# Treadmill gait trainer with powered leg orthoses

## Who and why
- Rehabilitation clinics treating people who can't yet walk after a stroke or spinal injury. Today two therapists move the legs by hand and tire within minutes.
- The patient hangs in a harness over a treadmill while a powered exoskeleton moves hips and knees in step.
- We are a start-up. Partner clinics want the first units soon, and fittings will change after the first patients.
- Volume: 40 a year.

## Patients
- Up to 135 kg and 2.0 m tall, able to hang clear of the belt.
- Hip width 320 to 450 mm, hip-to-knee length 360 to 450 mm.
- They arrive in wheelchairs up to 650 mm wide and are wheeled onto the belt.

## Walking
- Belt speed up to 3.2 km/h.
- Hip 25° back to 40° forward at 150°/s; knee 0 to 70° at 300°/s.
- Over that whole range, for stiff legs: hip 40 N m continuous and 180 N m briefly; knee 18 and 100 N m.
- Up to 65 kg of body weight relieved, steady to ±2 kg while the body rises and falls ±60 mm.
- Toes must not drag.

## Room and supply
- Floor space in use 3.5 by 2.2 m, ceiling 2.7 m, no fixing to the building.
- At most 700 kg.
- One 230 V, 16 A socket.
- A therapist can reach the legs from at least one side during walking.

## Safety
- IEC 60601-1.
- A stop button within the patient's reach.
- Either handrail carries the heaviest patient.
- Without mains, staff can lower the patient and move the legs by hand.

## Making
- General machine-building shop, with the usual outside suppliers for casting, moulding, machining, sheet and tube work, forming, printing, sewing, coating and electronics.

# The design

## What the heaviest patient asks

135 kg is 1,324 N on the rope. The same load may land on the end of one handrail. The legs add short, high torques at the hip and knee, and these must hold at the ends of travel, where a lever drive is weakest.

The wheelchair shapes the layout. The belt drive and the patient's screen take the front, so the chair enters from the rear, exactly where an exoskeleton is easiest to carry.

## Five choices that fix the layout

| Question | Chosen | Alternative | Why it loses |
|---|---|---|---|
| Overhead support | One tower at the right rear, with a boom | Portal on two columns | Its second column stands on the left, where the therapist works |
| Clearing the rear entry | Exoskeleton on a swing gate | Raise it over the seated patient | Head at about 1.5 m plus 0.87 m of leg puts the hips at 2.37 m, above the boom's underside at 2.315 m |
| Joint drive | Ball screw in the leg's plane | Geared motor on the joint axis | At the widest setting 88 mm remains between leg plane and handrail; the hip motor alone is 126 mm long |
| Weight relief | Springs with a compensator | 65 kg counterweight | A 25 mm bounce at 1.5 Hz is 2.2 m/s², so the load swings by 144 N |
| Ramp | 1,300 mm, 7.6°; drawn as 880 mm, 11.2° | 1 in 12 | Makes the machine 4.3 m long |

## Tower, boom and rope

The boom reaches 810 mm from the tower's front to the rope. That gives 1,072 N m, or about 41 MPa in its two 40 × 80 × 3 tubes alone. At the tower's foot 1,238 N m puts about 2 kN on the most loaded of eight M12 screws.

The rope runs from the winch under a moving pulley, over two boom pulleys and down to the spreader. On a 28 mm rope radius the patient needs 37 N m; the winch gives 60 and has a power-off brake.

## Keeping the relief constant

Two springs, 5.3 N/mm together, pull the moving pulley down, and half their force reaches the rope. A motorised screw stretches them from 380 to 650 mm; their free length is 340 mm. A bell crank with a third spring takes off about 200 N at mid stroke:

- least: (5.3 × 40 − 200) / 2 = 6 N, about 1 kg
- most: (5.3 × 310 − 200) / 2 = 721 N, about 73 kg

The carriage moves ±35 mm, so the patient has ±70 mm. Without the crank the relief would change by 5.3 × 35 / 2 = 93 N at each end. The crank's lift grows as the carriage rises and cancels nearly all of this. I estimate a few newtons left, before friction.

## Hips and knees

Each motor drives a 4 mm lead ball screw through a 2:1 toothed belt. The screw works on a 60 mm lever, whose effective arm shrinks towards the ends of travel.

| | Hip | Knee |
|---|---|---|
| Continuous screw force, about 86% efficient | 0.405 N m × 2 → 1,090 N | 0.177 N m × 2 → 475 N |
| Shortest arm | 45 mm, at 30° back | 43 mm, at 80° |
| Continuous torque there | 49 N m | 21 N m |
| Brief torque there | 4.67 kN → 212 N m | 2.67 kN → 116 N m |
| Motor speed | 5,660 rpm at 180°/s | 11,300 rpm at 360°/s, limit 12,000 |

The ball screw (8.8 kN), thrust bearings (7.9 kN) and rod end (10 kN) have margin. The 5 kN force sensor has only 7% at the hip's peak, and the toothed belt 11%; what overload the sensor bears must be asked of its maker. A bronze key takes the screw's torque into the guide tube, so none passes through the sensor.

There is no mechanical joint brake, so nothing locks the legs when staff move them without power.

## Fitting the body

Thigh and shank telescope in 10 mm steps on index plungers. Each leg moves sideways 110 mm on a self-locking screw. A parallelogram of 640 mm links keeps the pelvis frame upright as it follows the patient, and a gas spring balances it to within 80 N at walking height; the patient carries the rest.

Cuffs hang on 12 mm square rods, which can't turn in their clamps. With the shortest thigh, the hip's peak gives 280 / 0.215 = 1.3 kN at the cuff. On a 172 mm arm that is 224 N m, or about 830 MPa in the straight rod and nearly 1,000 inside its bend. Hence 42CrMo4 tempered to a yield of 1,050 MPa. That leaves 5%, too little on a patient's leg: the rod must be 16 mm square, for 830 × (12/16)³ = 350 MPa, or about 450 inside the same bend, with larger clamps and thigh covers that clear them.

Sprung straps lift the toes.

## Treadmill and handrails

The gear motor's 17 N m becomes 42.5 N m through 50 and 125 mm pulleys, which is 1,060 N at the 80 mm roller. The driver is held to 7 of its 8 A, which leaves about 930 N. At a deck friction of 0.5 the heaviest patient needs 660 N.

A patient's weight on a handrail's tip acts 585 mm from its socket: 775 N m, or 249 MPa in the 35 × 5 tube. S235 would yield, so the rails are S355.

## Making forty a year

| Pieces | Material | Process | What it asks of the shape |
|---|---|---|---|
| Base, tower, boom, gate | S235 | Laser, bending, sawing, welding | Gate hinge bored in line after welding |
| Handrails; their columns | S355 | Bent tube; ground tube, hard chromed | 70 mm bends; round column |
| Leg side plates, thigh bar, shank link | 7075-T6 | Milling | Knee plates sit on one dowel hole and one slot, so they need no matching |
| Drive housings, thigh guides | 6061-T6 | Milling | Guide is a channel with a lid, open to the cutter |
| Cuff rods | 42CrMo4 | Bent soft, then hardened | One 24 mm bend |
| Hip and thigh covers | PA12 | Powder printing, paint | No mould to change after first fittings |
| Hood, boom cover | ABS | Vacuum forming | 3° draft, trimmed in one plane |
| Deck | Plywood | Routing | Flat |
| Pads | Foam | Moulding | 2° draft |
| Harness, straps | Fabric | Cutting, sewing | Flat patterns |

Motors, screws, bearings, amplifiers, sensors, gas springs and screens are bought.

## Power, stops and cables

Mains passes through a 3,500 VA isolating transformer. The stop button on the right handrail cuts belt, legs and hoist. An unlatched gate cuts belt and legs only, so the hoist still works. A lever on the tower lowers the patient from a battery.

One cable per joint runs along the gate to a junction box behind each hip. A loop in front of the hip allows for the longest thigh.

## Assembly and service

Weld the base, then fit treadmill and covers. Bolt on the tower, slide in the electronics tray and the bench-built relief unit, and add the boom. The gate drops onto its pins; the exoskeleton, handrails, harness and screens follow. The tower's front panels unscrew for service. An actuator comes out once the covers, one side plate and the lever's pin are off.

## Check against the brief

- **135 kg:** to be tested. The sums above cover boom, tower foot and winch, but not the rope and the harness's seams.
- **2.0 m, hanging clear:** to be tested; I estimate only 68 to 78 mm.
- **Hip width, thigh length:** met, 290 to 510 mm between pads and 350 to 470 mm. Some very tall patients will have longer thighs.
- **Wheelchair:** met on width, as the ramp is 770 mm wide; missed on slope. At 11.2° 155 kg of patient and chair needs a 295 N push, so two helpers, and a chair can run back or tip. The ramp must grow to 1,300 mm, for 7.6°, 200 N and a 3.48 m machine, and get raised edges. Its longer ribs and these edges are still to be worked out.
- **Belt speed:** met: 2,200 rpm / 4 / 2.5 × π × 80 mm gives 3.3 km/h.
- **Joint range and speed:** met; hip −30 to 45° at 180°/s, knee 0 to 80° at 360°/s.
- **Joint torque:** met at the worst angles by calculation; motor heating to be tested.
- **Relief:** ±70 mm met. The 73 kg on the rope leaves 8 kg for spreader and harness, which must be weighed. Steadiness is to be worked out with the exoskeleton's unbalanced weight and its inertia, which the patient also lifts, then tested with friction.
- **Toes:** to be tested.
- **Space:** met for walking, about 3.48 × 1.89 m with the longer ramp and 2.41 m high, once the screen's cable, which bows about 35 mm further forward, is tied back. It stands on its own feet, but its hold against tipping with the gate open is not yet worked out. Missed for loading: the left handrail, swung out to let the gate open, makes it about 2.9 m wide. Can the clinics keep that free while loading? If not, this rail must be made to lift off.
- **Mass:** met on estimate, 530 to 605 kg.
- **Supply:** to be tested. 3,230 W behind a 97% efficient transformer draws 14.5 A at a power factor of one, and passes 16 A below 0.91. A plain rectifier runs near 0.65, or 22 A, so the treadmill driver and both power supplies have power factor correction. That often reaches only 0.95, which gives 15.2 A. With the treadmill driver at its full 8 A it would be 16.1 A, hence its limit of 7.
- **Therapist's access:** met, from the left: the leg's plane lies 55 to 165 mm inside the base's edge beside the hips, and 290 to 400 mm where the base widens, from 88 mm behind them.
- **IEC 60601-1:** missed as long as the cuff rods have only 5% in hand, the handrails have only 1.9 against breaking, and one failed amplifier can drive a knee too hard into its buffers, as told below; the rest is to be tested.
- **Stop button:** met for the right hand, about 0.5 m from the rope; missed for a patient with a weak right arm, who must reach across. A second button must go on the left handrail, in series, and stay plugged in if that rail is lifted off, or the hoist stops. Its cable's way is still to be worked out: from a rail that swings 90° and rises 475 mm, through the base to the stop board in the tower.
- **Handrails:** missed as drawn, and to be tested once changed. Bending stays below yield, 249 MPa against 355, but IEC 60601-1 asks 2.5 against breaking and 470 / 249 is 1.9: the tube must be 40 × 5, at 180 MPa. The tip leans 134 mm inward, and the 177 N m of twist rests on one M8 lever and friction. That is 177 / 0.0175 = 10 kN, too much for its stud, so a bolt right through socket and rail must take it.
- **No mains:** battery lowering is met: 820 mm at 41 mm/s takes 20 s, and at the winch's 200 W about 1.1 of the battery's 82 Wh. Legs turn their motors 188:1, against the braking resistors named below, so the effort by hand is to be tested.
- **40 a year:** suits these processes; the only moulds are for the pads and formed covers. How soon the first units can come isn't shown, as it hangs on the suppliers' lead times.

Two weak spots remain. A knee at full speed carries an estimated 27 J and its buffers take about 6, so the amplifiers must brake it first. One may fail, and the buffers can't take all 27 J: in the 5 mm that the ball nut has to spare they would push with 5.4 kN on average, and a longer stroke would bend a straight knee backwards. A relay must then switch the motor from its amplifier to a braking resistor, at the hips too; the speed left at the buffers is to be tested. Still to be worked out are the resistors' size, the moment at which a relay may cut in on the amplifier's own 0.2 s stop, and room for four of each, as the electronics tray is full. Opening the gate also takes several steps: undo the hip straps, cuffs and foot straps, fold away the foot lifters, hoist the harness, swing the legs back, raise and pin the exoskeleton, let the left leg hang, then lower the left handrail and swing it out. Do the clinics have time for this? If not, the sequence must be shortened.

The model that follows doesn't have the thicker cuff rods, the longer ramp, the stronger handrails, the second stop button, the braking relays and the tie for the screen's cable. All six must be in it before I release it.

design.py (build123d, millimetres) builds the pieces and their assembly, and ends with product, the parts list, where each made piece names the folder of its shop programs. Part 1 of 7:

FILE: design.py
"""Treadmill gait trainer: belt, weight-support tower, swing gate and two powered leg orthoses."""

import functools
import math
from contextlib import contextmanager

from build123d import *


# x is the patient's left, y the rear; the origin lies on the floor under the rope.
UP, DOWN = Vector(0, 0, 1), Vector(0, 0, -1)
PX, NX, PY, NY = Vector(1, 0, 0), Vector(-1, 0, 0), Vector(0, 1, 0), Vector(0, -1, 0)
BOTH = (-1, 1)
LOW = (Align.CENTER, Align.CENTER, Align.MIN)
PITCH = {3: 0.5, 4: 0.7, 5: 0.8, 6: 1, 8: 1.25, 10: 1.5, 12: 1.75}
CLEAR = {3: 3.4, 4: 4.5, 5: 5.5, 6: 6.6, 8: 9, 10: 11, 12: 13.5}
WASHER_T = 1.6
RIVET_NUT = {4: (6, 8.5), 5: (7, 10), 6: (9, 12)}  # hole, length as set

SIDES = {"right": 1, "left": -1}
HIP_ANGLE = {"right": 0, "left": 12}
KNEE_ANGLE = {"right": 3, "left": 8}
LIFTER_LEAN = {"right": 8, "left": 10}
CALF_INSET = {"right": 105, "left": 140}
RAIL_Z = {"right": 1015, "left": 990}
LEG_X, HIP_Z, THIGH, SHANK = 240, 985, 370, 320
LINK_ANGLE, SPREADER_Z, RAIL_TOE, RAIL_LEAN = -7, 1975, 2.5, 30

# Ranges
HIP_RANGE, KNEE_RANGE = (-30, 45), (0, 80)
THIGH_RANGE, SHANK_RANGE, INDEX_PITCH = (350, 470), (300, 400), 10
WIDTH_RANGE, LINK_RANGE, GATE_SWING = (220, 330), (-21, 60), 145
HOIST_RANGE, RELIEF_TRAVEL, PRELOAD_RANGE, RAIL_RISE = (-290, 530), 35, (-165, 105), 1265

# Base
BASE_HALF, BASE_FRONT, BASE_REAR, BOARD_Z, BOARD_T = 385, -1120, 790, 180, 2
BEAM_W, BEAM_H, BEAM_FRONT = 60, 120, -1030
BEAM_OUT = BASE_HALF - BOARD_T
BEAM_IN, BEAM_X = BEAM_OUT - BEAM_W, BEAM_OUT - BEAM_W / 2
FRAME_Z = BOARD_Z - BOARD_T - BEAM_H
PLINTH_T, PLINTH_HALF, PLINTH_INSET, SKIRT_Z = 20, 370, 12, 40
CROSS_Y, FOOT_X = (-980, 150, 700), 290  # underside
BOARD_FRONT, BOARD_SCREWS = -620, (-480, 60, 520, 600)
WING_FRONT, WING_X, WING_R, WING_T, WING_FOOT = 88, 620, 120, 3, (540, 440)
POST_X, POST_Y, POST_D, POST_WALL, POST_TOP = 468, 730, 88.9, 3.2, 705
TAIL_FRONT, TAIL_Z, TAIL_T, TAIL_TUBES, STRIP_W, WING_LEDGE = 523, 174, 4, (615, 770), 12, 20
FOOT_TOP_T = 5  # its edge along the tower spans free
TAIL_SCREWS = [(s * 200, y) for s in BOTH for y in TAIL_TUBES]
RAMP_L, RAMP_SLOPE, RAMP_T, RAMP_TOP, RAMP_ROD, RIB_T = 880, 11.2, 4, (793, 177), (765, 93), 6
RAMP_ROD_D = 20
RIB_X = [k * (BEAM_IN - 5 - RIB_T / 2) / 3 for k in (-3, -1, 1, 3)]  # the outer ribs locate the ramp between the beams
HOOD_H, HOOD_REAR, HOOD_BAY, HOOD_SLOPE, SHELL_T, DRAFT, RIM_GAP = 100, -560, -665, 120, 3, 0.055, 0.3
HOOD_SCREWS = [(-200, -1085), (200, -1085), (-230, -855), (230, -855)]
APRON_SEAM = -1000
LOOM_HOLE, LOOM_D, INLET, INLET_SCREW = (330, 95), 32, (-250, 120), 23

# Treadmill, inside
BELT_HALF, BELT_T, ROLLER_D, ROLLER_HALF, ROLLER_Y, ROLLER_Z = 250, 2, 80, 300, (-760, 540), 130
DECK_Y, DECK_T, DECK_TOP, MOUNT_X, MOUNT_Y, MOUNT_H = (-690, 485), 18, 169.5, 283, (-600, -90, 420), 20
LEDGE_TOP = DECK_TOP - DECK_T - MOUNT_H
BAY_T, MOTOR_AT, MOTOR_H, TRANSFORMER_H, EDGE_STRIP = 10, (-260, -950), 70, 145, (267, 16)
BAY_Z = FRAME_Z + BAY_T
MOTOR_FEET = [(x, y) for x in (60, 220) for y in (-68, 68)]
DRIVE_X, BIG_PULLEY, SMALL_PULLEY, PULLEY_WEB, WEB_SCREW_R = -285, 125, 50, 5, 30
ROLLER_SEAT, ROLLER_BEARING_W, ROLLER_PLUG = 47, 14, 20  # 6204 bearing
PK_RIBS, PK_PITCH, PK_ANGLE, PK_MOUTH, PK_ROOT = 7, 3.56, 40, 3.1, 0.5  # ISO 9982, profile PK
TRANSFORMER_AT, TRANSFORMER_SEAT, DRIVER_AT, FAN_AT, FAN_H, FAN_D = (165, -930), 90, (-40, -1075), (125, -1060), 38, 76
FAN_SCREWS = [(x, y) for x in (-35.75, 35.75) for y in (-35.75, 35.75)]  # 80 mm fan

# Mast and console
MAST_AT, MAST_D, MAST_SEAT, MAST_TOP, MAST_ARM, MAST_SCREWS = (290, -1035), 60, 284, 1440, 410, (335, 375)
MAST_SWING, MAST_HEAD_D, MAST_HEAD_H, MAST_HEAD_LIP, MAST_HEAD_SCREWS, MAST_CLIP_Z, CLIP_RISE = 225, 70, 95, 15, (-30, -80), 740, 18
MAST_CABLE, EARTH_AT = (268, -1089), (-280, -1050)
SCREEN_RISE, VESA = 270, [(x, y) for x in (-50, 50) for y in (-50, 50)]  # VESA 100
CONSOLE_AT, CONSOLE_Z, CONSOLE_TURN, CONSOLE_ARM, CONSOLE_SCREWS = (-880, -240), 905, -112, 400, (300, 370)
POLE_AT, POLE_Z, POLE_TOP = (-1215, -80), 600, 1290

# Tower and boom: u points from the tower to the rope, v across it
TOWER_TURN, TOWER_FRONT, TOWER_BACK, TOWER_HALF, TOWER_R, TOWER_T = -40, -810, -1060, 180, 70, 3
TOWER_MID, TOWER_OPEN, TOWER_TOP, FLANGE_T, NECK_H = -935, 140, 2190, 15, 55
FOOT_BOLTS = [(u, v) for u in (-50, 20, 90) for v in (-135, 135)] + [(90, 0), (-90, 0)]
HEAD_BOLTS = [(u, v) for u in (-50, 15, 80) for v in (-125, 125)]
PANEL_HALF, PANEL_T, PANEL_SCREW, PANELS, MID_BAR_Z = 163, 4, 153, ((190, 1023), (1047, 2170)), 1035
BOOM_Z, BOOM_T, BOOM_NOSE, BOOM_TUBE, BOOM_TUBE_V = 2315, 6, 95, (40, 80), 40
BOOM_SCREWS = [(u, s * v) for u, v in ((-750, 140), (-430, 107), (-110, 74)) for s in BOTH]
BOOM_COVER_SCREWS = (-980, -140)  # top
BOOM_TAIL, BULKHEAD_T, BULKHEAD_HALF = TOWER_BACK + 30, 10, 68
ROPE_HOLE, ROPE_GUIDE, ROPE_GUIDE_SCREWS, NOSE_BUFFER = 32, (70, 7), [(0, -25), (0, 25)], (96, 10)
LIMIT_AT, LIMIT_DROP, LIMIT_TRAVEL = (26, 10), 20, 15  # the hoist's upper limit switch
GLANDS, SOCKETS_AT, LOWERING_AT = [(-885, 125), (-860, 112), (-900, 855)], (-872, 119), (-950, 1750)
SOCKET_SCREWS = [(SOCKETS_AT[0] + u, SOCKETS_AT[1] + z) for u in (-26, 26) for z in (-26, 26)]
TOWER_VENTS = [z + 12 * k for z in (100, 2040) for k in range(8)]
PLINTH_EARTHS, FLANGE_EARTH, TRAY_EARTH = [(-10, 60), (10, 30)], (95, 60), (30, 225)
KNOB_AT, KEYPAD_AT, SCALE_AT, PENDANT_AT, GATE_LOOM = (-935, 1190), (-905, 750), (-955, 1400), (-865, 1310), (-945, 930)

# Relief unit: x across the tower, y up, z out of the rope's plane
ROPE_U, ROPE_D, SHEAVE_R, SHEAVE_RIM, DRUM_R = -890, 6, 32, 38, 28
SHEAVE_SEAT, SHEAVE_BEARING_W, SHEAVE_GAP = 37, 12, 40  # two 6301 bearings
FORK_TUBE, FORK_L, FORK_BEVEL, CARRIAGE_BUFFER = (50, 120, 5), 47, 11, 20
KEEPER_R = SHEAVE_RIM + 5  # a 6 mm pin, 2 mm over each rim, keeps a slack rope in its groove
SPINE_Z, SPINE_T, SPINE_HALF, UPRIGHT_V, TRAY_T = -107, 10, 135, 90, 6
SPINE_ROWS, TRAY_SCREWS = (820, 1480, 1625, 2145), (215, 685)
SPINE_SCREWS = [(s * UPRIGHT_V, SPINE_ROWS[k]) for s, rows in ((-1, (0, 2, 3)), (1, (0, 1, 3))) for k in rows]
UNIT_X, CARRIAGE_Y, CARRIAGE_T, GUIDE_H, GUIDE_X, SPRING_X = -SHEAVE_R, 1585, 12, 64, 20, 70
CRANK_PIN, CRANK_A, CRANK_B, CRANK_T, HANGER, HANGER_TOP, HANGER_T = 60, 85, 70, 10, 400, 22, 28
CRANK_LEAD = 25  # the crank stands this far over centre at mid stroke, and takes off the 200 N that keep the relief springs taut
CRANK_RISE = 17  # at mid stroke its long arm rises by this angle to the carriage
SPRING_L, EYE_REACH, ANCHOR_REACH, BRACKET_Y, STEADY_Z, SENSOR_Y = 485, 25, 17, 835, -50, 25
ANCHOR_T, ANCHOR_RING_L, SMALL_BUSH, BIG_BUSH = 10, 12.5, (8, 10, 9.5), (12, 14, 12)  # a bush's bore, seat and length
WINCH_X, WINCH_Y, WINCH_H, PRESSER_AT, PRESSER_D = -50, 2080, 75, (-30, 31), 22
DRUM_BACK, DRUM_FLANGE, DRUM_RIM, DRUM_HUB, DRUM_PITCH, DRUM_TURNS, WOUND_TURNS = -30, 4, 36, 14, 7, 8, 5.5
DRUM_CORE, DRUM_LAND, DRUM_GROOVE = DRUM_R - ROPE_D / 2, DRUM_R - 0.6, (4.6, 30)  # the groove's floor and angle: the rope bears on floor and flanks
HELIX_Z = [DRUM_BACK + DRUM_FLANGE + DRUM_PITCH * (turns + 0.5) for turns in (0, DRUM_TURNS)]
DRUM_FRONT = HELIX_Z[1] + DRUM_PITCH / 2 + DRUM_FLANGE
WINCH_FEET = [(x, y) for x in (-60, 60) for y in (-35, 35)]
PRELOAD_FEET = [(x, y) for x in (-24, 24) for y in (-24, 24)]
SUPPLY_AT, CONTROLLER_AT, CONTACTOR_AT, STOP_BOARD_AT = (-85, 395), (-5, 345), (-15, 510), (80, 400)
MAINS_CONTACTORS_AT, RELAY_AT, FUSES_AT, CHOPPER_AT = [(34, 510), (74, 510)], (112, 510), (62, 282), (112, 282)
CHARGER_AT, BATTERY_AT = (120, 1080), (120, 1280)  # on the spine, 21 from the relief spring
AMPLIFIERS_AT, EAR_T = [(-100 + 40 * k, 618) for k in range(6)], 4.5
BOARD_L, BOARD_W, BOARD_HOLES, STANDOFF = 110, 56, [(x, y) for x in (-23, 23) for y in (-50, 50)], 8
BOARD_PLUGS = [(x, y) for x in (-11, 11) for y in (-36, 36)]

# Gate and parallelogram
HINGE_UV, HINGE_Z, LUG_T, LUG_R, BOSS_D, BOSS_H = (-960, 262), (625, 1055), 20, 75, 60, 110
LATCH_R, STOP_R, LATCH_BUSH, LATCH_BUSH_L, LATCH_TRACK, HINGE_SPIGOT = 130, 51, 20, 8, 22, 25
LATCH_FREE_D, LATCH_FREE_L = 18, 6  # kept free of metal between the latch sensor's face and the bush
COLUMN_Y, COLUMN_Z, COLUMN_HALF, CHEEK_T, ARM_Y = (930, 1185), (555, 1415), 55, 4, 1060
ARM_RISE, COLUMN_RIB_T, COLUMN_RIB_Z, COLUMN_RIB_Y, COLUMN_RIB_GAP = 60, 8, 35, (1005, 1150), 29  # ribs
LINK_L, LINK_GAP, LINK_W, LINK_H, HOLDER_PIVOT = 640, 440, 50, 40, (495, HIP_Z - 135)
GAS_ALONG, GAS_DROP, GAS_LUG = 160, 380, 22  # lower end
FORK, ARM_CLIPS = COLUMN_HALF - CHEEK_T, (260, 400)

# Pelvis frame, heights from the hip axis
ROD_Y, ROD_Z, SPINDLE_AT, BAR_Y, PELVIS_T = 360, (-70, 150), (380, 90), 405, 15
FRAME_X, CARRIER_Y, CARRIER_T, CHEEK_Q, CHEEK_SCREWS = (52, 245), 298, 12, (-168, -100), (-100, 100)
BOX_Q, BOX_Z, BOX_SIZE, BOX_SCREW, BOX_WAY, BLOCK_SCREWS, BLOCK_DOWELS = -75, -10, (70, 150, 36), 70, -46, (-15, 19), (-27, 31)
BOX_LID_T, BOX_LID_SCREWS = 1.5, [(x, y) for x in (-27, 27) for y in (-6, -58)]
PAD_Z, PAD_ARM, REST_SCREW, PAD_PLATE_T, HIP_SLOT, PLUG_X = (55, 370), 175, 20, 3, 50, 12.8
PAD_RANGE, PAD_SLEEVE, PAD_ROD, PAD_INDEX = (-30, 30), 135, 130, 122

# Legs: x forward, y up, z across
PLATE_IN, PLATE_T, LINK_T, LEVER, LEVER_HALF, KNEE_LEVER = 26, 8, 24, 60, 11, 32
HIP_LEVER, HIP_FORK, HUB_R, HIP_BUFFER_ARMS = 80, 122, 34, (44.5, 42)
PLATE_OUT, FORK_ROOT, FORK_W, GROOVE_W, GROOVE_DEPTH = PLATE_IN + PLATE_T, 31, 12.2, 6, 3
HIP_TRUNNION, KNEE_TRUNNION, BUFFER_R, HIP_STOPS, KNEE_STOPS = (-236, 42), (62, 233), 10, (-32, 46), (-1, 82)
KNEE_PIN_L, PIN_BUFFER_L, STOP_POST_R, STOP_POST_L, STOP_POST_TURN = 50, 12, 7, 13, 110
JOINT_BORE, JOINT_D, JOINT_W = 15, 35, 11  # NJ 202 bearing
CAP_T, CAP_R, CAP_RECESS, SEAL_W, END_FLOAT, HIP_BLOCK_T = 6, 27, (JOINT_W - PLATE_T) / 2, 4, 0.3, 20
HIP_BLOCK_SCREWS, HIP_DOWELS = ([(HIP_BLOCK_T / 2 - CARRIER_Y, y) for y in pair] for pair in ((-24, 28), (-38, 42)))
KNEE_PLATE_SCREWS, KNEE_DOWELS = [(0, 62), (0, 96), (0, 182)], [(0, 80), (0, 166)]
DOWEL_SLOT_W, DOWEL_SLOT_PLAY, DOWEL_SLOT_LEAD = 6.03, 0.5, 0.4  # for an ISO 2338 6 m6 dowel: width, play either way along it, chamfer
HIP_COVER_SCREWS, THIGH_COVER_SCREWS = [(-85, 0), (-262, -15)], [(14, 76), (40, 188)]
CAP_SCREWS = [(22 * math.cos(math.radians(a)), 22 * math.sin(math.radians(a))) for a in (90, 210, 330)]
GUIDE_Y, THIGH_BAR, BAR, THIGH_PLUNGER, THIGH_STOP, THIGH_TAPS = (52, 240), 295, 24.6, 218, 212, (-50, -80)
GUIDE_PLAY, LID_T, LID_SCREWS = 0.06, 6, [(s * 19, y) for s in BOTH for y in (71, 145, 232)]
LID_SEAT = BAR / 2 + GUIDE_PLAY
SHANK_END, SHANK_BAR, SHANK_PLUNGER, SHANK_STOP, ANKLE_CUFF = -205, 195, -185, -168, 70
SHANK_SCREWS = [(x, y) for x in (-15, 15) for y in (-153, -198)]
THIGH_CUFF, CALF_CUFF, CLAMP_SCREW, CLAMP_ROD, CUFF_ROD, THIGH_INSET = 135, -125, 13, 8, (150, 190), 130
CUFF_CLAMP, LEG_CLAMP, LEG_CLAMP_SCREWS = 22, 42, [(x, s * CLAMP_SCREW) for x in (-15, 15) for s in BOTH]
CUFFS, CUFF_W, CUFF_T = {"Thigh": 76, "Calf": 60, "Ankle": 52}, 70, 5
HOOP_T, HOOP_W = {"Thigh": 6, "Calf": 6, "Ankle": 5}, 60
CUFF_FLAT, HOOP_END, CUFF_STRAP_W, LOOP_SCREW, LOOP_BAR = 11, 9, 50, 13, 19
LIFTER_Y, LIFTER_TIP, LIFTER_ROD, STRAP_L, TOE_SPRING, SLING = -88, (185, -75), 215, 165, 100, (100, 75)
EYELET_D, EYE_PLAY, LIFTER_W, LIFTER_BUCKLE, LIFTER_TAIL, LIFTER_RANGE = 6, 1.3, 25, -66, 120, (-12, 135)
HEEL_DROP, HEEL_REACH, INSTEP_AT, INSTEP_RISE, LIFTER_KNOB = 35, 170, 32, 55, (88, -95)
COVER_HALF, COVER_WALL, COVER_EDGE, COVER_BOSS = 46, 2.5, 20, 58
THIGH_OUTLINE = [(-36, -66, 64), (88, -66, 90), (168, 120, 420), (140, 302, 58), (24, 302, 50), (24, 200, 10), (-36, 200, 24)]
HIP_OUTLINE = [(60, -66, 56), (60, 72, 38), (-90, 98, 600), (-318, 80, 35), (-318, -85, 45), (-140, -122, 70), (-85, -50, 40)]
KNEE_ENTRY, KNEE_ENTRY_D, SEAM_OFFSET, THIGH_VENTS = 32, 12, 9, (6, 14)  # the entry's angle on the cover's upper corner
KNEE_DOME, LINER_PAD, DIMPLES = (28, 0, 60), (62, 118, 75, 205, 22), [(0, 0), (84, 146)]
HIP_NOTCH, GUARD_T, GUARD_BLOCK, GUARD_SCREWS, GUARD_SCREW_IN = -76, 2, (12, 12, 22), [(2, 85), (2, 180)], 16
SEAM_SCREWS = [(1, 70), (2, 127)]  # side of the outline, distance along it

# Actuator: z along the screw from the trunnion, x toward the motor
SCREW_LEAD, TEETH, BELT_TEETH, TOOTH_PITCH, TOOTH_W, MOTOR_OFFSET = 4, (48, 24), 70, 3, 15, 49.67  # the hip's peak pulls 151 N, of the belt's 170
HOUSING_HALF, HOUSING_SIDE, MOTOR_FACE, PULLEY_Z, PULLEY_W = 10, 24.9, -4, -13, 19
TRUNNION_SEAT, TRUNNION_SEAT_L, TRUNNION_D, TRUNNION_L, TRUNNION_SHOULDER = 10, 11, 8, 10, 24.5
NUT_RECESS, PINION_HUB, MOTOR_SHAFT = 6, 8, {"hip": 8, "knee": 6}
NUT_L, PUSH_L, SENSOR_L, SENSOR_STUD, JAM_L, ROD_END_L, SCREW_L, GUIDE_TUBE_L = 24, 108, 12, 8, 5, 36, 124, 140
ROD_L = NUT_L + PUSH_L + SENSOR_L + JAM_L + ROD_END_L
THRUST_BORE, THRUST_D, THRUST_W = 10, 26, 16  # two 7000 bearings
THRUST_Z, BELT_TAKE_UP = HOUSING_HALF - THRUST_W, 0.75
KEY_W, KEY_L, KEY_T, KEY_FLOOR, KEY_Z = 8, 13, 5, 9.5, 22.5
TUBE_SCREWS = [(x, y) for x in (-13, 13) for y in (-13, 13)]
MOTOR_SCREWS = [p for r in (-16, 16) for p in ((r, 0), (0, r))]

# Handrails and harness
RAIL_D, RAIL_ARM, RAIL_TAIL, RAIL_RUN, RAIL_UPTURN, RAIL_BEND, RAIL_R = 35, 520, 40, 490, 310, 60, 70
COLUMN_L, COLUMN_D, COLLAR_H, COLLAR_DEPTH, COLLAR_SCREWS, POST_TURN = 740, 50, 30, 100, (15, 80), 10
RAIL_W, RAIL_WALL, HANDRAIL_WALL, COLUMN_TOP, COLUMN_BORE, STRUT_L, STRUT_ROD = 60, 3, 5, 43, 34, 620, 660
RAIL_HEIGHTS, RAIL_STOP = range(790, RAIL_RISE + 1, 25), POST_TOP - COLLAR_DEPTH - 5 - RAIL_RISE
SPREADER_HALF, LOOP_X, LOOP_DROP, HANGER_DROP, HOOK_L, HOOK_WIRE, THIMBLE_R, EYE_L = 240, 205, 42, 180, 72, 7, 14, 55
VEST_HALF, VEST_Z, VEST_T, WEB_T, WEB_W, STRAP_LEAN, SHOULDER_STRAP = (145, 100), (1065, 1300), 5, 2, 30, 10.5, 310
HIP_BELT_W, STRAP_TAIL, TAB_L, LEG_BUCKLE, LEG_LEAN, LEG_DROP, LEG_PAD = 45, 130, 95, (62, 977), 9, 145, (70, 5)
HIP_BUCKLE, HIP_BUCKLE_LEAN = (152, 110), 1.5
BUCKLE_BAR, BUCKLE_SPAN = 3.1, 0.75  # height of a buckle's bars, and their distance from its middle in strap widths
BUCKLE_FOLD = BUCKLE_BAR + WEB_T / 2


# ---------------------------------------------------------------- sketching and features
def at(point, z=UP, x=None):
    """A frame at a point, with its z and x directions."""
    z = Vector(z).normalized()
    x = x if x is not None else (PX if abs(z.X) < 0.9 else PY)
    return Plane(Vector(point), Vector(x) - z * z.dot(Vector(x)), z).location


def spot(frame, *point):
    return (frame * Pos(Vector(*point))).position


def toward(frame, way):
    return spot(frame, way) - frame.position


def polar(radius, angle):
    return Vector(radius * math.cos(math.radians(angle)), radius * math.sin(math.radians(angle)))


def level(points, z):
    return [(p[0], p[1], z) for p in map(tuple, points)]


def path(corners, closed=False):
    """Lines through corners (x, y), rounded where a corner is (x, y, radius)."""
    points, spans, edges = [Vector(c[0], c[1]) for c in corners], [], []
    for k, (corner, p) in enumerate(zip(corners, points)):
        if len(corner) < 3 or corner[2] <= 0:
            spans.append((p, None, p))
            continue
        a, b = (points[k - 1] - p).normalized(), (points[(k + 1) % len(points)] - p).normalized()
        half = math.acos(a.dot(b)) / 2
        run, rise = corner[2] / math.tan(half), corner[2] / math.sin(half) - corner[2]
        spans.append((p + a * run, p + (a + b).normalized() * rise, p + b * run))
    for k, (start, middle, end) in enumerate(spans):
        if middle is not None:
            edges.append(Edge.make_three_point_arc(start, middle, end))
        onward = spans[(k + 1) % len(spans)][0]
        if (closed or k + 1 < len(spans)) and (onward - end).length > 1e-5:
            edges.append(Edge.make_line(end, onward))
    return Wire(edges)


def outline(corners, plane=Plane.XY):
    """The face inside rounded corners, looking along the plane's normal."""
    area = sum(a[0] * b[1] - a[1] * b[0] for a, b in zip(corners, corners[1:] + corners[:1]))
    return plane.location * Face(path(corners if area > 0 else corners[::-1], True))


def oblong(x0, x1, y0, y1, radius=0):
    return [(x0, y0, radius), (x1, y0, radius), (x1, y1, radius), (x0, y1, radius)]


def inset(corners, by, closed=True):
    """The corners moved to the left of their run: inward, if they go anticlockwise."""
    points, moved = [Vector(c[0], c[1]) for c in corners], []
    for k, (corner, p) in enumerate(zip(corners, points)):
        a, b = (p - points[k - 1]).normalized(), (points[(k + 1) % len(points)] - p).normalized()
        if not closed:
            a, b = (b if k == 0 else a), (a if k == len(points) - 1 else b)
        p = p + UP.cross(a + b) * (by / (1 + a.dot(b)))
        radius = corner[2] if len(corner) > 2 else 0
        moved.append((p.X, p.Y, radius and max(radius - by * math.copysign(1, a.cross(b).Z), 0.5)))
    return moved


def strip(corners, thickness, plane=Plane.XY):
    """The section of a folded sheet, which lies to the left of its corners."""
    return outline(list(corners) + inset(corners, thickness, False)[::-1], plane)


def webbing(pegs, thickness=WEB_T, plane=Plane.XY):
    """The section of a strap whose middle runs from a point past pegs (x, y, radius) to a point; a peg on its right has a negative radius."""
    sides = []
    for by in (-thickness / 2, thickness / 2):
        rounds, lines = [(Vector(*p[:2]), (p[2] if len(p) > 2 else 0) - by) for p in pegs], []
        for (a, ra), (b, rb) in zip(rounds, rounds[1:]):
            left = (b - a).normalized().rotate(Axis.Z, math.degrees(math.acos((rb - ra) / (b - a).length)))
            lines.append(Edge.make_line(a - left * ra, b - left * rb))
        sides.append(lines)
    bends = [Edge.make_tangent_arc(p @ 1, p % 1, q @ 0) for lines in sides for p, q in zip(lines, lines[1:])]
    ends = [Edge.make_line(sides[0][-k] @ k, sides[1][-k] @ k) for k in (0, 1)]
    face = Face(Wire(sides[0] + sides[1] + bends + ends))
    return plane.location * (face if face.normal_at().Z > 0 else -face)


def half_section(corners):
    """Half the section of a turned piece: corners (r, z), chamfered where they are (r, z, chamfer)."""
    points = []
    for k, corner in enumerate(corners):
        p = Vector(*corner[:2])
        if len(corner) < 3:
            points.append(corner)
            continue
        for other in (corners[k - 1], corners[(k + 1) % len(corners)]):
            points.append(tuple(p + (Vector(*other[:2]) - p).normalized() * corner[2])[:2])
    return outline(points, Plane.XZ)


def box_section(w, h, wall, plane=Plane.XY):
    outer = oblong(-w / 2, w / 2, -h / 2, h / 2, 2 * wall)
    return plane.location * Face(path(outer, True), [path(inset(outer, wall), True)])


def ring(outer, bore, plane=Plane.XY):
    return plane.location * Face(Wire.make_circle(outer / 2), [Wire.make_circle(bore / 2)])


def wrap(r1, r2, distance):
    """The loop round two wheels, one at the origin and one along x."""
    lean = math.degrees(math.asin((r1 - r2) / distance))
    a, d = polar(r1, 90 - lean), polar(r1, lean - 90)
    b, c = polar(r2, 90 - lean) + PX * distance, polar(r2, lean - 90) + PX * distance
    return Wire([Edge.make_line(d, c), Edge.make_three_point_arc(c, (distance + r2, 0), b),
                 Edge.make_line(b, a), Edge.make_three_point_arc(a, (-r1, 0), d)])


def wire_section(way, d, bore=0):
    """The round section at the start of a rod's centre line."""
    plane = Plane(way @ 0, z_dir=way % 0)
    return ring(d, bore, plane) if bore else plane.location * Face(Wire.make_circle(d / 2))


def boss(d, length, points=((0, 0, 0),), way=UP, mode=Mode.ADD):
    with Locations(*[at(p, way) for p in points]):
        Cylinder(d / 2, length, align=LOW, mode=mode)


def pierce(d, points, length, way=UP):
    """Holes that are cut or formed with the outline."""
    boss(d, length, points, way, Mode.SUBTRACT)


def block(x0, x1, y0, y1, z0, z1, radius=0, mode=Mode.ADD):
    extrude(outline(oblong(x0, x1, y0, y1, radius), Plane.XY.offset(z0)), z1 - z0, mode=mode)


def hexagon(flats, z0, z1, mode=Mode.ADD):
    corners = [tuple(polar(flats / math.sqrt(3), 60 * k))[:2] for k in range(6)]
    extrude(outline(corners, Plane.XY.offset(z0)), z1 - z0, mode=mode)


def cushion(corners, z0, z1, edge, top=None):
    """A body with a rounded upper edge; with a top outline its walls lean."""
    with BuildPart() as body:
        if top:
            loft([outline(corners, Plane.XY.offset(z0)), outline(top, Plane.XY.offset(z1))], ruled=True)
        else:
            extrude(outline(corners, Plane.XY.offset(z0)), z1 - z0)
        fillet(body.faces().sort_by(Axis.Z)[-1].edges(), edge)
    return body.part


# Each piece has a sheet: its entry in the parts list, its machined holes, and the blank before them.
SHEETS, DRAWING = {}, []


def piece(**entry):
    def register(function):
        name = function.__name__[5:].replace("_", " ").capitalize()
        sheet = SHEETS[name] = {"name": name, "entry": dict(entry), "holes": [], "threads": []}
        if "bought" not in entry:
            sheet["entry"]["folder"] = function.__name__[5:]

        @functools.cache
        def make():
            DRAWING.append(sheet)
            part = function()
            DRAWING.pop().setdefault("blank", part)
            return part

        make.sheet = sheet
        return make

    return register


def made(material, finish, **more):
    return piece(material=material, finish=finish, **more)


def bought(name, material, finish, grams, **more):
    return piece(bought=name, material=material, finish=finish, grams=grams, **more)


def thread(d, point, length, way=DOWN, pitch=None, male=False):
    end = Vector(point) + Vector(way) * length
    DRAWING[-1]["threads"].append({"male": male, "d": d, "pitch": pitch or PITCH[d], "from": list(Vector(point)), "to": list(end)})


def stud(d, point, length, way=DOWN, pitch=None):
    boss(d, length, [point], way)
    thread(d, point, length, way, pitch, True)


def drilled(d, points, depth, way=DOWN, sink=0, **more):
    """Drilled holes; sink is the mouth of a 90 degree countersink."""
    DRAWING[-1].setdefault("blank", solids()[0])
    DRAWING[-1]["holes"] += [{"at": Vector(p), "way": Vector(way), "d": d, "depth": depth, "sink": sink, **more} for p in points]
    pierce(d, points, depth, way)
    if sink:
        with Locations(*[at(p, way) for p in points]):
            Cone(sink / 2, d / 2, (sink - d) / 2, align=LOW, mode=Mode.SUBTRACT)


def sunk(size, points, depth, way=DOWN):
    drilled(CLEAR[size], points, depth, way, round(2.24 * size, 2))  # ISO 10642 head


def drill_points(d, points, depth, way):
    """What the drill leaves under a blind thread or reamed seat."""
    pierce(d, points, depth, way)
    with Locations(*[at(Vector(p) + Vector(way) * depth, way) for p in points]):
        Cone(d / 2, 0, 0.3 * d, align=LOW, mode=Mode.SUBTRACT)


def reamed(d, points, depth, way=DOWN, blind=False):
    drilled(d, points, depth, way, d + 0.8, ream=True, blind=blind)  # H7, with a lead-in
    if blind:
        drill_points(d - 0.2, points, depth + 0.5, way)


def lead_in(d, point, way=DOWN):
    """The chamfer at the mouth of a milled seat."""
    drilled(d, [point], 0.5, way, d + 1, milled=True)


def slotted(width, points, depth, play):
    """Milled slots along x, in which a screw can move by the play either way."""
    drilled(width, points, depth, play=play)
    for x, y, z in points:
        pierce(width, [(x + s * play, y, z) for s in BOTH], depth, DOWN)
        block(x - play, x + play, y - width / 2, y + width / 2, z - depth, z, mode=Mode.SUBTRACT)


def hole_and_slot(hole, slot, depth):
    """Seats for two 6 mm dowels in a line along y: the reamed hole locates, and the close slot clocks and takes up their distance."""
    reamed(6, [hole], depth)
    drilled(5.5, [slot], depth, slot=True)  # pilot for the cutter
    with BuildSketch(Plane(slot)) as flanks:
        SlotCenterToCenter(2 * DOWEL_SLOT_PLAY, DOWEL_SLOT_W, rotation=90)
    extrude(flanks.sketch, -depth, mode=Mode.SUBTRACT)
    with BuildSketch(Plane(slot)) as mouth:
        SlotCenterToCenter(2 * DOWEL_SLOT_PLAY, DOWEL_SLOT_W + 2 * DOWEL_SLOT_LEAD, rotation=90)
    extrude(mouth.sketch, -DOWEL_SLOT_LEAD, taper=45, mode=Mode.SUBTRACT)


def keyway(floor, start, end, width):
    """A groove that is milled along the +x side of a turned piece; start and end are the centres of its round ends."""
    DRAWING[-1].setdefault("blank", solids()[0])
    pierce(width, [(floor, 0, z) for z in (start, end)], 20, PX)
    block(floor, floor + 20, -width / 2, width / 2, start, end, mode=Mode.SUBTRACT)


def nut_holes(size, points, wall, way=DOWN):
    """Holes for rivet nuts, where a wall is too thin to tap."""
    drilled(RIVET_NUT[size][0], points, wall, way, RIVET_NUT[size][0] + 1)


def tapped(d, points, depth, way=DOWN, blind=False, pitch=None):
    pitch = pitch or PITCH[d]
    drilled(d, points, depth, way, pitch=pitch, blind=blind)
    for p in points:
        thread(d, p, depth, way, pitch)
    if blind:
        drill_points(d - pitch, points, depth + 2 * pitch, way)


STEEL, BRIGHT, FREE_STAINLESS = "mild steel S235", "steel C45", "stainless steel 303"
STRONG_STEEL = "structural steel S355"
ALU, HARD_ALU, SHEET_ALU, ACETAL = "aluminium 6061-T6", "aluminium 7075-T6", "aluminium 5052-H32", "acetal (POM)"
WHITE, CREAM, BLACK, ZINC, SILVER = "#f2f3f0 paint", "#eeeadb paint", "black paint", "zinc steel", "aluminium"
WHITE_ABS, FROSTED, CLOTH, NAVY, RUBBER = "#f2f3f0 plastic", "#dfeeec plastic", "#15171d plastic", "#1c2536 plastic", "black rubber"

# Frames and places that follow from the sizes
WORLD = Location()
TOWER = Rot(0, 0, TOWER_TURN)
RELIEF = TOWER * at((ROPE_U, 0, 0), PX, PY)
TRAY = RELIEF * Pos(0, 0, SPINE_Z - SPINE_T + TRAY_T)
HINGE = spot(TOWER, *HINGE_UV)
ARM_RUN = Vector(-COLUMN_HALF, ARM_Y) - HINGE
ARM_TURN = math.degrees(math.atan2(ARM_RUN.Y, ARM_RUN.X))
PIVOT = Vector(*HOLDER_PIVOT) + polar(LINK_L, -LINK_ANGLE)  # (y, z) of the column's lower pivot
SHEAVE_Z = BOOM_Z + BOOM_T + BOOM_TUBE[1] / 2
SHEAVE_U = (ROPE_U + SHEAVE_R, -SHEAVE_R)
BOOM_KEEPERS = [tuple(PX * u + polar(KEEPER_R, turn))[:2] for u, turn in zip(SHEAVE_U, (140, 40))]
GUIDE_TOP, CARRIAGE_ROD = CARRIAGE_Y - RELIEF_TRAVEL - CARRIAGE_BUFFER, GUIDE_H + 2 * (RELIEF_TRAVEL + CARRIAGE_BUFFER)
PULLEY_RISE = CARRIAGE_T + FORK_TUBE[1] / 2
POINTER_Z, POINTER_REACH = CARRIAGE_Y - CARRIAGE_ROD - 4, 98
SPRING_PLATE_Y = CARRIAGE_Y - SPRING_L - 2 * EYE_REACH
CRANK_EYE, CRANK_TIP = polar(CRANK_A, 180 - CRANK_RISE), polar(CRANK_B, -90 - CRANK_LEAD)
CRANK_PULL = PY * HANGER - CRANK_TIP


def beside_link(angle, along, above):
    """(y, z) of a point beside the lower link when that stands at an angle."""
    return tuple(PIVOT + polar(along, 180 - angle) + polar(above, 90 - angle))[:2]


LINK_STOPS = [beside_link(LINK_RANGE[0], 150, -LINK_H / 2 - 8), beside_link(LINK_RANGE[1], 260, LINK_H / 2 + 8)]
GAS_BASE = (COLUMN_Y[1] - CHEEK_T - GAS_LUG, PIVOT.Y + LINK_GAP - GAS_DROP)
GAS_EYE = Vector(beside_link(LINK_ANGLE, GAS_ALONG, -LINK_H / 2 - GAS_LUG)) + PY * LINK_GAP
PARK_PIN = beside_link(LINK_RANGE[1], 280, -LINK_H / 2 - 5.2)


# ---------------------------------------------------------------- base
@made(STEEL, WHITE)
def make_side_beam():
    with BuildPart() as beam:
        extrude(box_section(BEAM_W, BEAM_H, 3, Plane.XZ.offset(-BASE_REAR)), BASE_REAR - BEAM_FRONT)
        nut_holes(5, [(0, y, BEAM_H / 2) for y in BOARD_SCREWS], 3)
        drilled(LOOM_D, [(-BEAM_W / 2, LOOM_HOLE[0], LOOM_HOLE[1] - FRAME_Z - BEAM_H / 2)], 3, PX)
    return beam.part


@made(STEEL, WHITE)
def make_cross_bar():
    with BuildPart() as bar:
        Box(2 * PLINTH_HALF, 60, PLINTH_T, align=LOW)
        tapped(12, [(s * FOOT_X, 0, PLINTH_T) for s in BOTH], PLINTH_T)
    return bar.part


@made(STEEL, WHITE)
def make_end_tube():
    with BuildPart() as tube:
        extrude(box_section(40, 30, 3, Plane.YZ), BEAM_IN, both=True)
        nut_holes(4, [(x, 0, 15) for x, _ in TAIL_SCREWS[::2]], 3)
    return tube.part


@made(STEEL, WHITE)
def make_ramp_rod():
    with BuildPart() as rod:
        Cylinder(RAMP_ROD_D / 2, 2 * BEAM_IN)
    return rod.part


@made(STEEL, WHITE)
def make_deck_ledge():
    with BuildPart() as ledge:
        extrude(outline([(-18, -30, 10), (BEAM_IN - MOUNT_X, -45), (BEAM_IN - MOUNT_X, 45), (-18, 30, 10)]), 10)
        tapped(6, [(0, 0, 10)], 10)
    return ledge.part


@made(STEEL, WHITE)
def make_axle_seat():
    """The roller's axle lies in the notch, and a bolt draws it outward."""
    top = TAIL_Z - ROLLER_Z
    with BuildPart() as seat:
        extrude(outline([(-40, -30), (45, -30), (45, top), (22, top), (22, -10, 4), (-22, -10, 4), (-22, top), (-40, top)]), 7.5, both=True)
        drilled(CLEAR[8], [(45, 0, 0)], 23, NX)
    return seat.part


@made(STEEL, WHITE)
def make_motor_plate():
    with BuildPart() as plate:
        extrude(outline([(-BEAM_IN, -1110, 30), (BEAM_IN, -1110, 30), (BEAM_IN, -840), (-BEAM_IN, -840)]), BAY_T)
        pierce(FAN_D, [FAN_AT], BAY_T)  # air comes in here, and leaves under the motor and the deck
        block(MOTOR_AT[0], MOTOR_AT[0] + 310, MOTOR_AT[1] - 40, MOTOR_AT[1] + 40, 0, BAY_T, 20, Mode.SUBTRACT)
        tapped(8, level([(MOTOR_AT[0] + x, MOTOR_AT[1] + y) for x, y in MOTOR_FEET] + [TRANSFORMER_AT], BAY_T), BAY_T)
        tapped(6, level(HOOD_SCREWS + [EARTH_AT], BAY_T), BAY_T)
        tapped(4, [(FAN_AT[0] + x, FAN_AT[1] + y, BAY_T) for x, y in FAN_SCREWS], BAY_T)
        tapped(4, [(DRIVER_AT[0] + s * 96, DRIVER_AT[1], BAY_T) for s in BOTH], BAY_T)
    return plate.part


def left_wing(x):
    return [(x, WING_FRONT), (WING_X, WING_FRONT, WING_R), (WING_X, BASE_REAR, WING_R), (x, BASE_REAR)]


def on_tower(u, v, radius=0):
    p = spot(TOWER, u, v)
    return p.X, p.Y, radius


def along_u(v, x):
    """Where the tower's line v meets the base's line x."""
    return on_tower((x - spot(TOWER, 0, v).X) / toward(TOWER, PX).X, v)


def along_v(u, y, radius=0):
    return on_tower(u, (y - spot(TOWER, u, 0).Y) / toward(TOWER, PY).Y, radius)


@made(STEEL, WHITE)
def make_wing_plinth():
    with BuildPart() as plate:
        extrude(outline(inset(left_wing(PLINTH_HALF), PLINTH_INSET, False)), PLINTH_T)
        block(BEAM_OUT + 15, WING_X - 42, 130, 400, 0, PLINTH_T, 70, Mode.SUBTRACT)  # lightening
        block(BEAM_OUT + 30, WING_X - 60, 490, 660, 0, PLINTH_T, 25, Mode.SUBTRACT)
        tapped(12, level([WING_FOOT], PLINTH_T), PLINTH_T)
        tapped(8, [(POST_X, POST_Y, PLINTH_T)], PLINTH_T)
    return plate.part


@made(STEEL, WHITE)
def make_wing_skirt():
    with BuildPart() as skirt:
        extrude(strip(left_wing(BEAM_OUT), WING_T), BOARD_Z - WING_T - FRAME_Z)
    return skirt.part


@made(STEEL, WHITE)
def make_wing_top():
    with BuildPart() as plate:
        extrude(outline(left_wing(BASE_HALF + 0.5)), WING_T)
        pierce(POST_D + 0.4, [(POST_X, POST_Y)], WING_T)
    return plate.part


@made(STEEL, WHITE)
def make_wing_ledge():
    with BuildPart() as ledge:  # carries the inner edge of a wing's top
        extrude(box_section(WING_LEDGE, WING_LEDGE, 2, Plane.XZ.offset(10 - BASE_REAR)), BASE_REAR - WING_FRONT - 40)
    return ledge.part


@made(STEEL, WHITE)
def make_tower_plinth():
    half, back, rear = TOWER_HALF - PLINTH_INSET, TOWER_BACK + PLINTH_INSET, BASE_REAR - PLINTH_INSET
    with BuildPart() as plate:
        extrude(outline([along_u(-half, -PLINTH_HALF), on_tower(back, -half, 58), on_tower(back, half, 58),
                         on_tower(-888, half, 10), along_v(-888, rear, 30), (-PLINTH_HALF, rear)]), PLINTH_T)
        tapped(12, level([on_tower(TOWER_MID + u, v) for u, v in FOOT_BOLTS + [(0, 0)]], PLINTH_T), PLINTH_T)
        tapped(6, level([on_tower(TOWER_MID + u, v) for u, v in PLINTH_EARTHS], PLINTH_T), 14, DOWN, True)
        tapped(8, [(-POST_X, POST_Y, PLINTH_T)], PLINTH_T)
    return plate.part


@made(STEEL, WHITE)
def make_foot_front():
    length = (Vector(along_u(WING_T - TOWER_HALF, -BEAM_OUT)) - spot(TOWER, TOWER_FRONT + 0.5, WING_T - TOWER_HALF)).length
    with BuildPart() as plate:
        block(0, length, 0, BOARD_Z - FOOT_TOP_T - FRAME_Z, 0, WING_T)
    return plate.part


@made(STEEL, WHITE)
def make_foot_back():
    with BuildPart() as skirt:
        extrude(strip([(-BEAM_OUT, BASE_REAR), along_v(-900, BASE_REAR, 42), on_tower(-900, TOWER_HALF + 0.5)], WING_T), BOARD_Z - FOOT_TOP_T - FRAME_Z)
    return skirt.part


@made(STEEL, WHITE)
def make_foot_top():
    x, u, v = -BASE_HALF - 0.5, TOWER_FRONT + 0.5, TOWER_HALF + 0.5
    with BuildPart() as plate:
        extrude(outline([along_u(-TOWER_HALF, x), on_tower(u, -TOWER_HALF), on_tower(u, v), on_tower(-900, v),
                         along_v(-900, BASE_REAR, 42), (x, BASE_REAR)]), FOOT_TOP_T)
        pierce(POST_D + 0.4, [(-POST_X, POST_Y)], FOOT_TOP_T)
    return plate.part


@made(STEEL, WHITE)
def make_post():
    with BuildPart() as post:
        extrude(ring(POST_D, POST_D - 2 * POST_WALL), POST_TOP - FRAME_Z)
        for s in BOTH:
            drilled(8.2, [(0, s * POST_D / 2, POST_TOP - FRAME_Z - z) for z in COLLAR_SCREWS], 5, NY * s)
    return post.part


@made(STEEL, WHITE)
def make_front_apron():
    """The hood's lower half is sheet steel, as a former trims in one plane"""
    rear = APRON_SEAM - 0.5
    with BuildPart() as apron:
        extrude(strip([(-BASE_HALF, rear), (-BASE_HALF, BASE_FRONT, 80), (BASE_HALF, BASE_FRONT, 80), (BASE_HALF, rear)], BOARD_T), BOARD_Z - SKIRT_Z)
        with Locations((INLET[0], BASE_FRONT, INLET[1] - SKIRT_Z)):
            Box(36, 10, 58, mode=Mode.SUBTRACT)  # IEC 60320 C20 inlet with its breaker
        pierce(CLEAR[3], [(INLET[0] + s * INLET_SCREW, BASE_FRONT, INLET[1] - SKIRT_Z) for s in BOTH], BOARD_T, PY)
    return apron.part


@made(STEEL, WHITE)
def make_side_apron():
    with BuildPart() as apron:
        block(APRON_SEAM + 0.5, BOARD_FRONT - 0.5, SKIRT_Z, BOARD_Z, -BOARD_T / 2, BOARD_T / 2)
    return apron.part


def side_board(hand):
    with BuildPart() as board:
        section = [(BASE_HALF, SKIRT_Z - BOARD_Z), (BASE_HALF, 0, 2 * BOARD_T), (BELT_HALF, 0)]
        extrude(strip(section, BOARD_T, Plane.XZ.offset(-BASE_REAR)), BASE_REAR - BOARD_FRONT)
        block(BASE_HALF - 6, BASE_HALF, WING_FRONT - 4, BASE_REAR, -BOARD_Z, 0, mode=Mode.SUBTRACT)  # the wing takes the skirt's place
        block(BASE_HALF - 6, BASE_HALF, WING_FRONT, BASE_REAR, -BOARD_T, 0)
        if hand < 0:
            mirror(about=Plane.YZ, mode=Mode.REPLACE)
        pierce(CLEAR[5], [(hand * BEAM_X, y) for y in BOARD_SCREWS], BOARD_T, DOWN)
    return board.part


@made(STEEL, WHITE)
def make_left_board():
    return side_board(1)


@made(STEEL, WHITE)
def make_right_board():
    return side_board(-1)

@made(STEEL, BLACK)
def make_tail_plate():
    with BuildPart() as plate:
        block(2 - BEAM_IN, BEAM_IN - 2, TAIL_FRONT, BASE_REAR, 0, TAIL_T, 3)
        sunk(4, level(TAIL_SCREWS, TAIL_T), TAIL_T)
    return plate.part


@made("rubber", RUBBER)
def make_tail_mat():
    with BuildPart() as mat:
        block(1 - BELT_HALF, BELT_HALF - 1, 0, BASE_REAR - TAIL_FRONT - STRIP_W - 0.5, 0, BOARD_T, 2)
    return mat.part


@made(ALU, SILVER)
def make_tail_strip():
    with BuildPart() as bar:
        Box(2 * BELT_HALF - 2, STRIP_W, BOARD_T, align=LOW)
    return bar.part


@made(SHEET_ALU, WHITE)
def make_ramp():
    slope, end = math.tan(math.radians(RAMP_SLOPE)), RAMP_L - 130
    with BuildPart() as ramp:
        section = [(BASE_HALF, -70), (BASE_HALF, 0, 10), (-BASE_HALF, 0, 10), (-BASE_HALF, -70)]
        extrude(strip(section, RAMP_T, Plane.XZ.offset(-end)), end)
        extrude(outline([(end, -28), (end, -70), (end - 42 / slope, -70)], Plane.YZ), BASE_HALF, both=True, mode=Mode.SUBTRACT)
        extrude(outline([(0, -11), (0, -70), (70 * slope, -70)], Plane.YZ), BASE_HALF, both=True, mode=Mode.SUBTRACT)
        block(14 - BASE_HALF, BASE_HALF - 14, end, RAMP_L, -RAMP_T, 0)
    return ramp.part


@made(SHEET_ALU, WHITE)
def make_ramp_rib():
    """Stands on the floor and hooks over the base's rod."""
    (y, z), r = RAMP_ROD, RAMP_ROD_D / 2
    slot, toe, top = r + 0.3, y - r - 14, z + r + 20
    under = lambda run: (RAMP_TOP[0] + run, RAMP_TOP[1] - RAMP_T / math.cos(math.radians(RAMP_SLOPE)) - run * math.tan(math.radians(RAMP_SLOPE)))
    with BuildPart() as rib:
        extrude(outline([under(760), under(6), (y + 33, top, 4), (toe, top, 8), (toe, z - 4, 3), (y - slot, z - 4), (y - slot, z + r, r),
                         (y + slot, z + r, r), (y + slot, z - 23, 5), (y + 480, 0), (RAMP_TOP[0] + 760, 0)]), RIB_T / 2, both=True)
    return rib.part


@made("rubber", RUBBER)
def make_ramp_mat():
    with BuildPart() as mat:
        block(16 - BASE_HALF, BASE_HALF - 16, 0, RAMP_L - 4, 0, 3, 4)
    return mat.part


def hood_body(wall, bottom=0):
    def plan(z):
        bay = HOOD_BAY - HOOD_SLOPE * z / HOOD_H - wall * (math.hypot(1, HOOD_SLOPE / HOOD_H + DRAFT) - 1)  # the slope keeps an even wall
        return inset([(-BASE_HALF, BASE_FRONT, 80), (BASE_HALF, BASE_FRONT, 80), (BASE_HALF, HOOD_REAR, 50), (BELT_HALF, HOOD_REAR, 50),
                      (BELT_HALF, bay, 12), (-BELT_HALF, bay, 12), (-BELT_HALF, HOOD_REAR, 50), (-BASE_HALF, HOOD_REAR, 50)], wall + DRAFT * z)

    return cushion(plan(bottom), bottom, HOOD_H - wall, 12 - wall, plan(HOOD_H - wall))


FOOT_SENSORS = [at((s * 110, HOOD_BAY - 0.6 * (HOOD_SLOPE + DRAFT * HOOD_H), 0.6 * HOOD_H), (0, HOOD_H, HOOD_SLOPE + DRAFT * HOOD_H)) for s in BOTH]


@made("ABS", WHITE_ABS)
def make_hood():
    with BuildPart() as hood:
        add(hood_body(0, RIM_GAP))
        add(hood_body(SHELL_T), mode=Mode.SUBTRACT)
        drilled(CLEAR[6], level(HOOD_SCREWS, HOOD_H), SHELL_T)
        drilled(MAST_D + 2, level([MAST_AT], HOOD_H), SHELL_T)
        drilled(21, level([MAST_CABLE], HOOD_H), SHELL_T)
        drilled(12.5, [place.position for place in FOOT_SENSORS], SHELL_T + 1, toward(FOOT_SENSORS[0], DOWN))
    return hood.part


@made("plywood", "#3a2c22 paint")
def make_deck():
    with BuildPart() as deck:
        block(-305, 305, *DECK_Y, 0, DECK_T, 10)
        sunk(6, [(s * MOUNT_X, y, DECK_T) for s in BOTH for y in MOUNT_Y], DECK_T)
    return deck.part


@made("rubber", RUBBER)
def make_edge_strip():
    with BuildPart() as bar:  # carries the side board's inner edge
        block(-EDGE_STRIP[1] / 2, EDGE_STRIP[1] / 2, BOARD_FRONT, DECK_Y[1] - 3, 0, 8, 2)
    return bar.part


@made(STEEL, ZINC)
def make_roller_tube():
    r, h, seat, floor = ROLLER_D / 2, ROLLER_HALF, -DRIVE_X - 15, ROLLER_HALF - ROLLER_PLUG
    with BuildPart() as tube:
        revolve(half_section([(36, -h, 0.5), (r, -h, 1), (r, seat), (r - 1.02, seat), (r - 1.02, h, 1), (36, h, 0.5),
                              (36, floor), (35, floor), (35, -floor), (36, -floor)]), Axis.Z)
    return tube.part


WEB_SCREWS = [polar(WEB_SCREW_R, turn) for turn in range(0, 360, 60)]


@made(STEEL, ZINC)
def make_roller_plug():
    """Welded into the tube, so that only its own fit closes the bearing: by 7 microns, of the 13 or more that it has."""
    rough, floor = ROLLER_SEAT / 2 - 1, ROLLER_PLUG - ROLLER_BEARING_W
    with BuildPart() as plug:
        revolve(half_section([(20, 0), (35.95, 0, 1), (35.95, ROLLER_PLUG, 1), (rough, ROLLER_PLUG, 1.5), (rough, floor), (20, floor)]), Axis.Z)
        drilled(ROLLER_SEAT - 0.01, [(0, 0, ROLLER_PLUG)], ROLLER_BEARING_W, bored=True)  # M7, in line with the other plug, after welding
        tapped(5, level(WEB_SCREWS, ROLLER_PLUG), 13, DOWN, True)
    return plug.part


@made(BRIGHT, ZINC)
def make_roller_axle():
    end, shoulder = BEAM_IN - 0.5, ROLLER_HALF - ROLLER_BEARING_W
    with BuildPart() as axle:
        revolve(half_section([(0, -end), (10, -end, 1), (10, -shoulder), (12.5, -shoulder), (12.5, shoulder), (10, shoulder), (10, end, 1), (0, end)]), Axis.Z)
        tapped(8, [(10, 0, s * (BEAM_IN - 7.5)) for s in BOTH], 20, NX)
    return axle.part


def vee(rim, z, mouth, angle, root):
    """The corners (r, z) of a flared groove with a round bottom, in rising z."""
    return [(rim, z - mouth / 2), (rim - mouth / 2 / math.tan(math.radians(angle / 2)), z, root), (rim, z + mouth / 2)]


def pk_grooves(rim, root=PK_ROOT):
    return [vee(rim, (k - (PK_RIBS - 1) / 2) * PK_PITCH, PK_MOUTH, PK_ANGLE, root) for k in range(PK_RIBS)]


def turn_grooves(grooves):
    for corners in grooves:
        revolve(outline(corners + [(corners[0][0] + 1, corners[1][1])], Plane.XZ), Axis.Z, mode=Mode.SUBTRACT)


@made(ALU, SILVER)
def make_roller_pulley():
    """Slides over the tube's end; its web is screwed to the plug."""
    r, bore, face = BIG_PULLEY / 2, ROLLER_D / 2 - 1, ROLLER_HALF + DRIVE_X
    with BuildPart() as pulley:
        revolve(half_section([(bore, -14, 1), (r, -14, 0.5), (r, face + PULLEY_WEB, 1), (21, face + PULLEY_WEB, 0.5), (21, face), (bore, face)]), Axis.Z)
        turn_grooves(pk_grooves(r))
        sunk(5, level(WEB_SCREWS, face + PULLEY_WEB), PULLEY_WEB)
    return pulley.part


@made(BRIGHT, ZINC)
def make_motor_pulley():
    r = SMALL_PULLEY / 2
    with BuildPart() as pulley:
        revolve(half_section([(9.5, -15, 0.5), (r, -15, 0.5), (r, 15, 0.5), (19, 15), (19, 29, 1), (9.5, 29, 0.5)]), Axis.Z)
        turn_grooves(pk_grooves(r))
        tapped(6, [(19, 0, 22)], 8, NX)
        block(0, 12.3, -3, 3, -15, 29, mode=Mode.SUBTRACT)  # DIN 6885 keyway
    return pulley.part


# ---------------------------------------------------------------- handrails, mast, console
@made(ALU, "chrome")
def make_post_ring():
    with BuildPart() as trim:
        revolve(half_section([(44.7, 0), (54, 0), (54, 8), (49, 36, 1), (44.7, 36)]), Axis.Z)
    return trim.part


@made(ALU, SILVER)
def make_post_collar():
    bore, plug = COLUMN_D / 2 + 0.03, POST_D / 2 - POST_WALL - 0.45
    with BuildPart() as collar:
        revolve(half_section([(bore, -COLLAR_DEPTH, 0.5), (plug, -COLLAR_DEPTH, 1), (plug, 0), (48, 0), (48, COLLAR_H, 2), (bore, COLLAR_H, 1)]), Axis.Z)
        for s in BOTH:
            tapped(20, [(s * 48, 0, COLLAR_H / 2)], 26, NX * s, pitch=1.5)
            tapped(8, [polar(48, 60 * s) + UP * (COLLAR_H / 2)], 24, polar(-1, 60 * s))  # either hand
            tapped(8, [(0, s * plug, -z) for z in COLLAR_SCREWS], 17, NY * s)
    return collar.part


@made(STRONG_STEEL, "chrome")
def make_rail_column():
    foot = COLUMN_TOP - COLUMN_L
    with BuildPart() as tube:  # its origin is the middle of the arm
        extrude(ring(COLUMN_D, COLUMN_BORE, Plane.XY.offset(foot)), COLUMN_L)
        drilled(12, [(COLUMN_D / 2 + 1, 0, POST_TOP + COLLAR_H / 2 - z) for z in RAIL_HEIGHTS], COLUMN_D + 2, NX, ream=True)  # H7, through both walls
        tapped(6, [(COLUMN_D / 2, 0, RAIL_STOP)], 9, NX)
    return tube.part


@made(STEEL, WHITE)
def make_column_cap():
    with BuildPart() as cap:  # the gas strut bears under it
        revolve(half_section([(0, -7), (COLUMN_BORE / 2 - 0.15, -7, 0.5), (COLUMN_BORE / 2 - 0.15, 0), (COLUMN_D / 2, 0), (COLUMN_D / 2, 3, 1), (0, 3)]), Axis.Z)
        sunk(6, [(0, 0, 3)], 10)
    return cap.part


@made(STEEL, WHITE)
def make_rail_arm():
    with BuildPart() as arm:
        extrude(box_section(RAIL_W, 80, RAIL_WALL, Plane.YZ.offset(-RAIL_TAIL)), RAIL_ARM + RAIL_TAIL)
        drilled(COLUMN_D + 0.2, [(0, 0, -40)], 80, UP)  # the column is welded into both walls
        drilled(CLEAR[8], [(RAIL_ARM - 25, 0, -40)], RAIL_WALL, UP)
        drilled(CLEAR[5], [(RAIL_ARM - x, 0, 40) for x in (10, 50)], RAIL_WALL)
    return arm.part


@made(ALU, WHITE)
def make_rail_socket():
    w, h = RAIL_W / 2 - 0.2 - RAIL_WALL, 39.8 - RAIL_WALL
    with BuildPart() as socket:
        block(-w, w, -h, h, -60, 0, 4)
        pierce(RAIL_D + 0.2, [(0, 0, -60)], 60)
        tapped(8, [(0, -h, -25)], 20, PY)
        tapped(5, [(0, h, -z) for z in (10, 50)], 13, NY, True)
    return socket.part


def handrail_line():
    tip = polar(RAIL_UPTURN, RAIL_BEND)
    return [(0, 0), (RAIL_RUN, 0, RAIL_R), (RAIL_RUN + tip.X, tip.Y)]


@made(STRONG_STEEL, BLACK)
def make_handrail():
    line = path(handrail_line())
    with BuildPart() as rail:
        sweep(wire_section(line, RAIL_D, RAIL_D - 2 * HANDRAIL_WALL), line)
        for s in BOTH:  # the clamping lever goes through one of these
            way = PY.rotate(Axis.X, s * RAIL_LEAN)
            drilled(8.2, [PX * 35 - way * (RAIL_D / 2)], HANDRAIL_WALL + 2, way)
    return rail.part


@made(STEEL, WHITE)
def make_mast_stub():
    seat, r = MAST_SEAT - BAY_Z, MAST_D / 2
    with BuildPart() as stub:
        revolve(half_section([(20, 0), (r, 0, 1), (r, seat), (r - 3.1, seat), (r - 3.1, seat + 110, 1), (20, seat + 110)]), Axis.Z)
        tapped(6, [(r - 3.1, 0, z - BAY_Z) for z in MAST_SCREWS], 8, NX)
    return stub.part
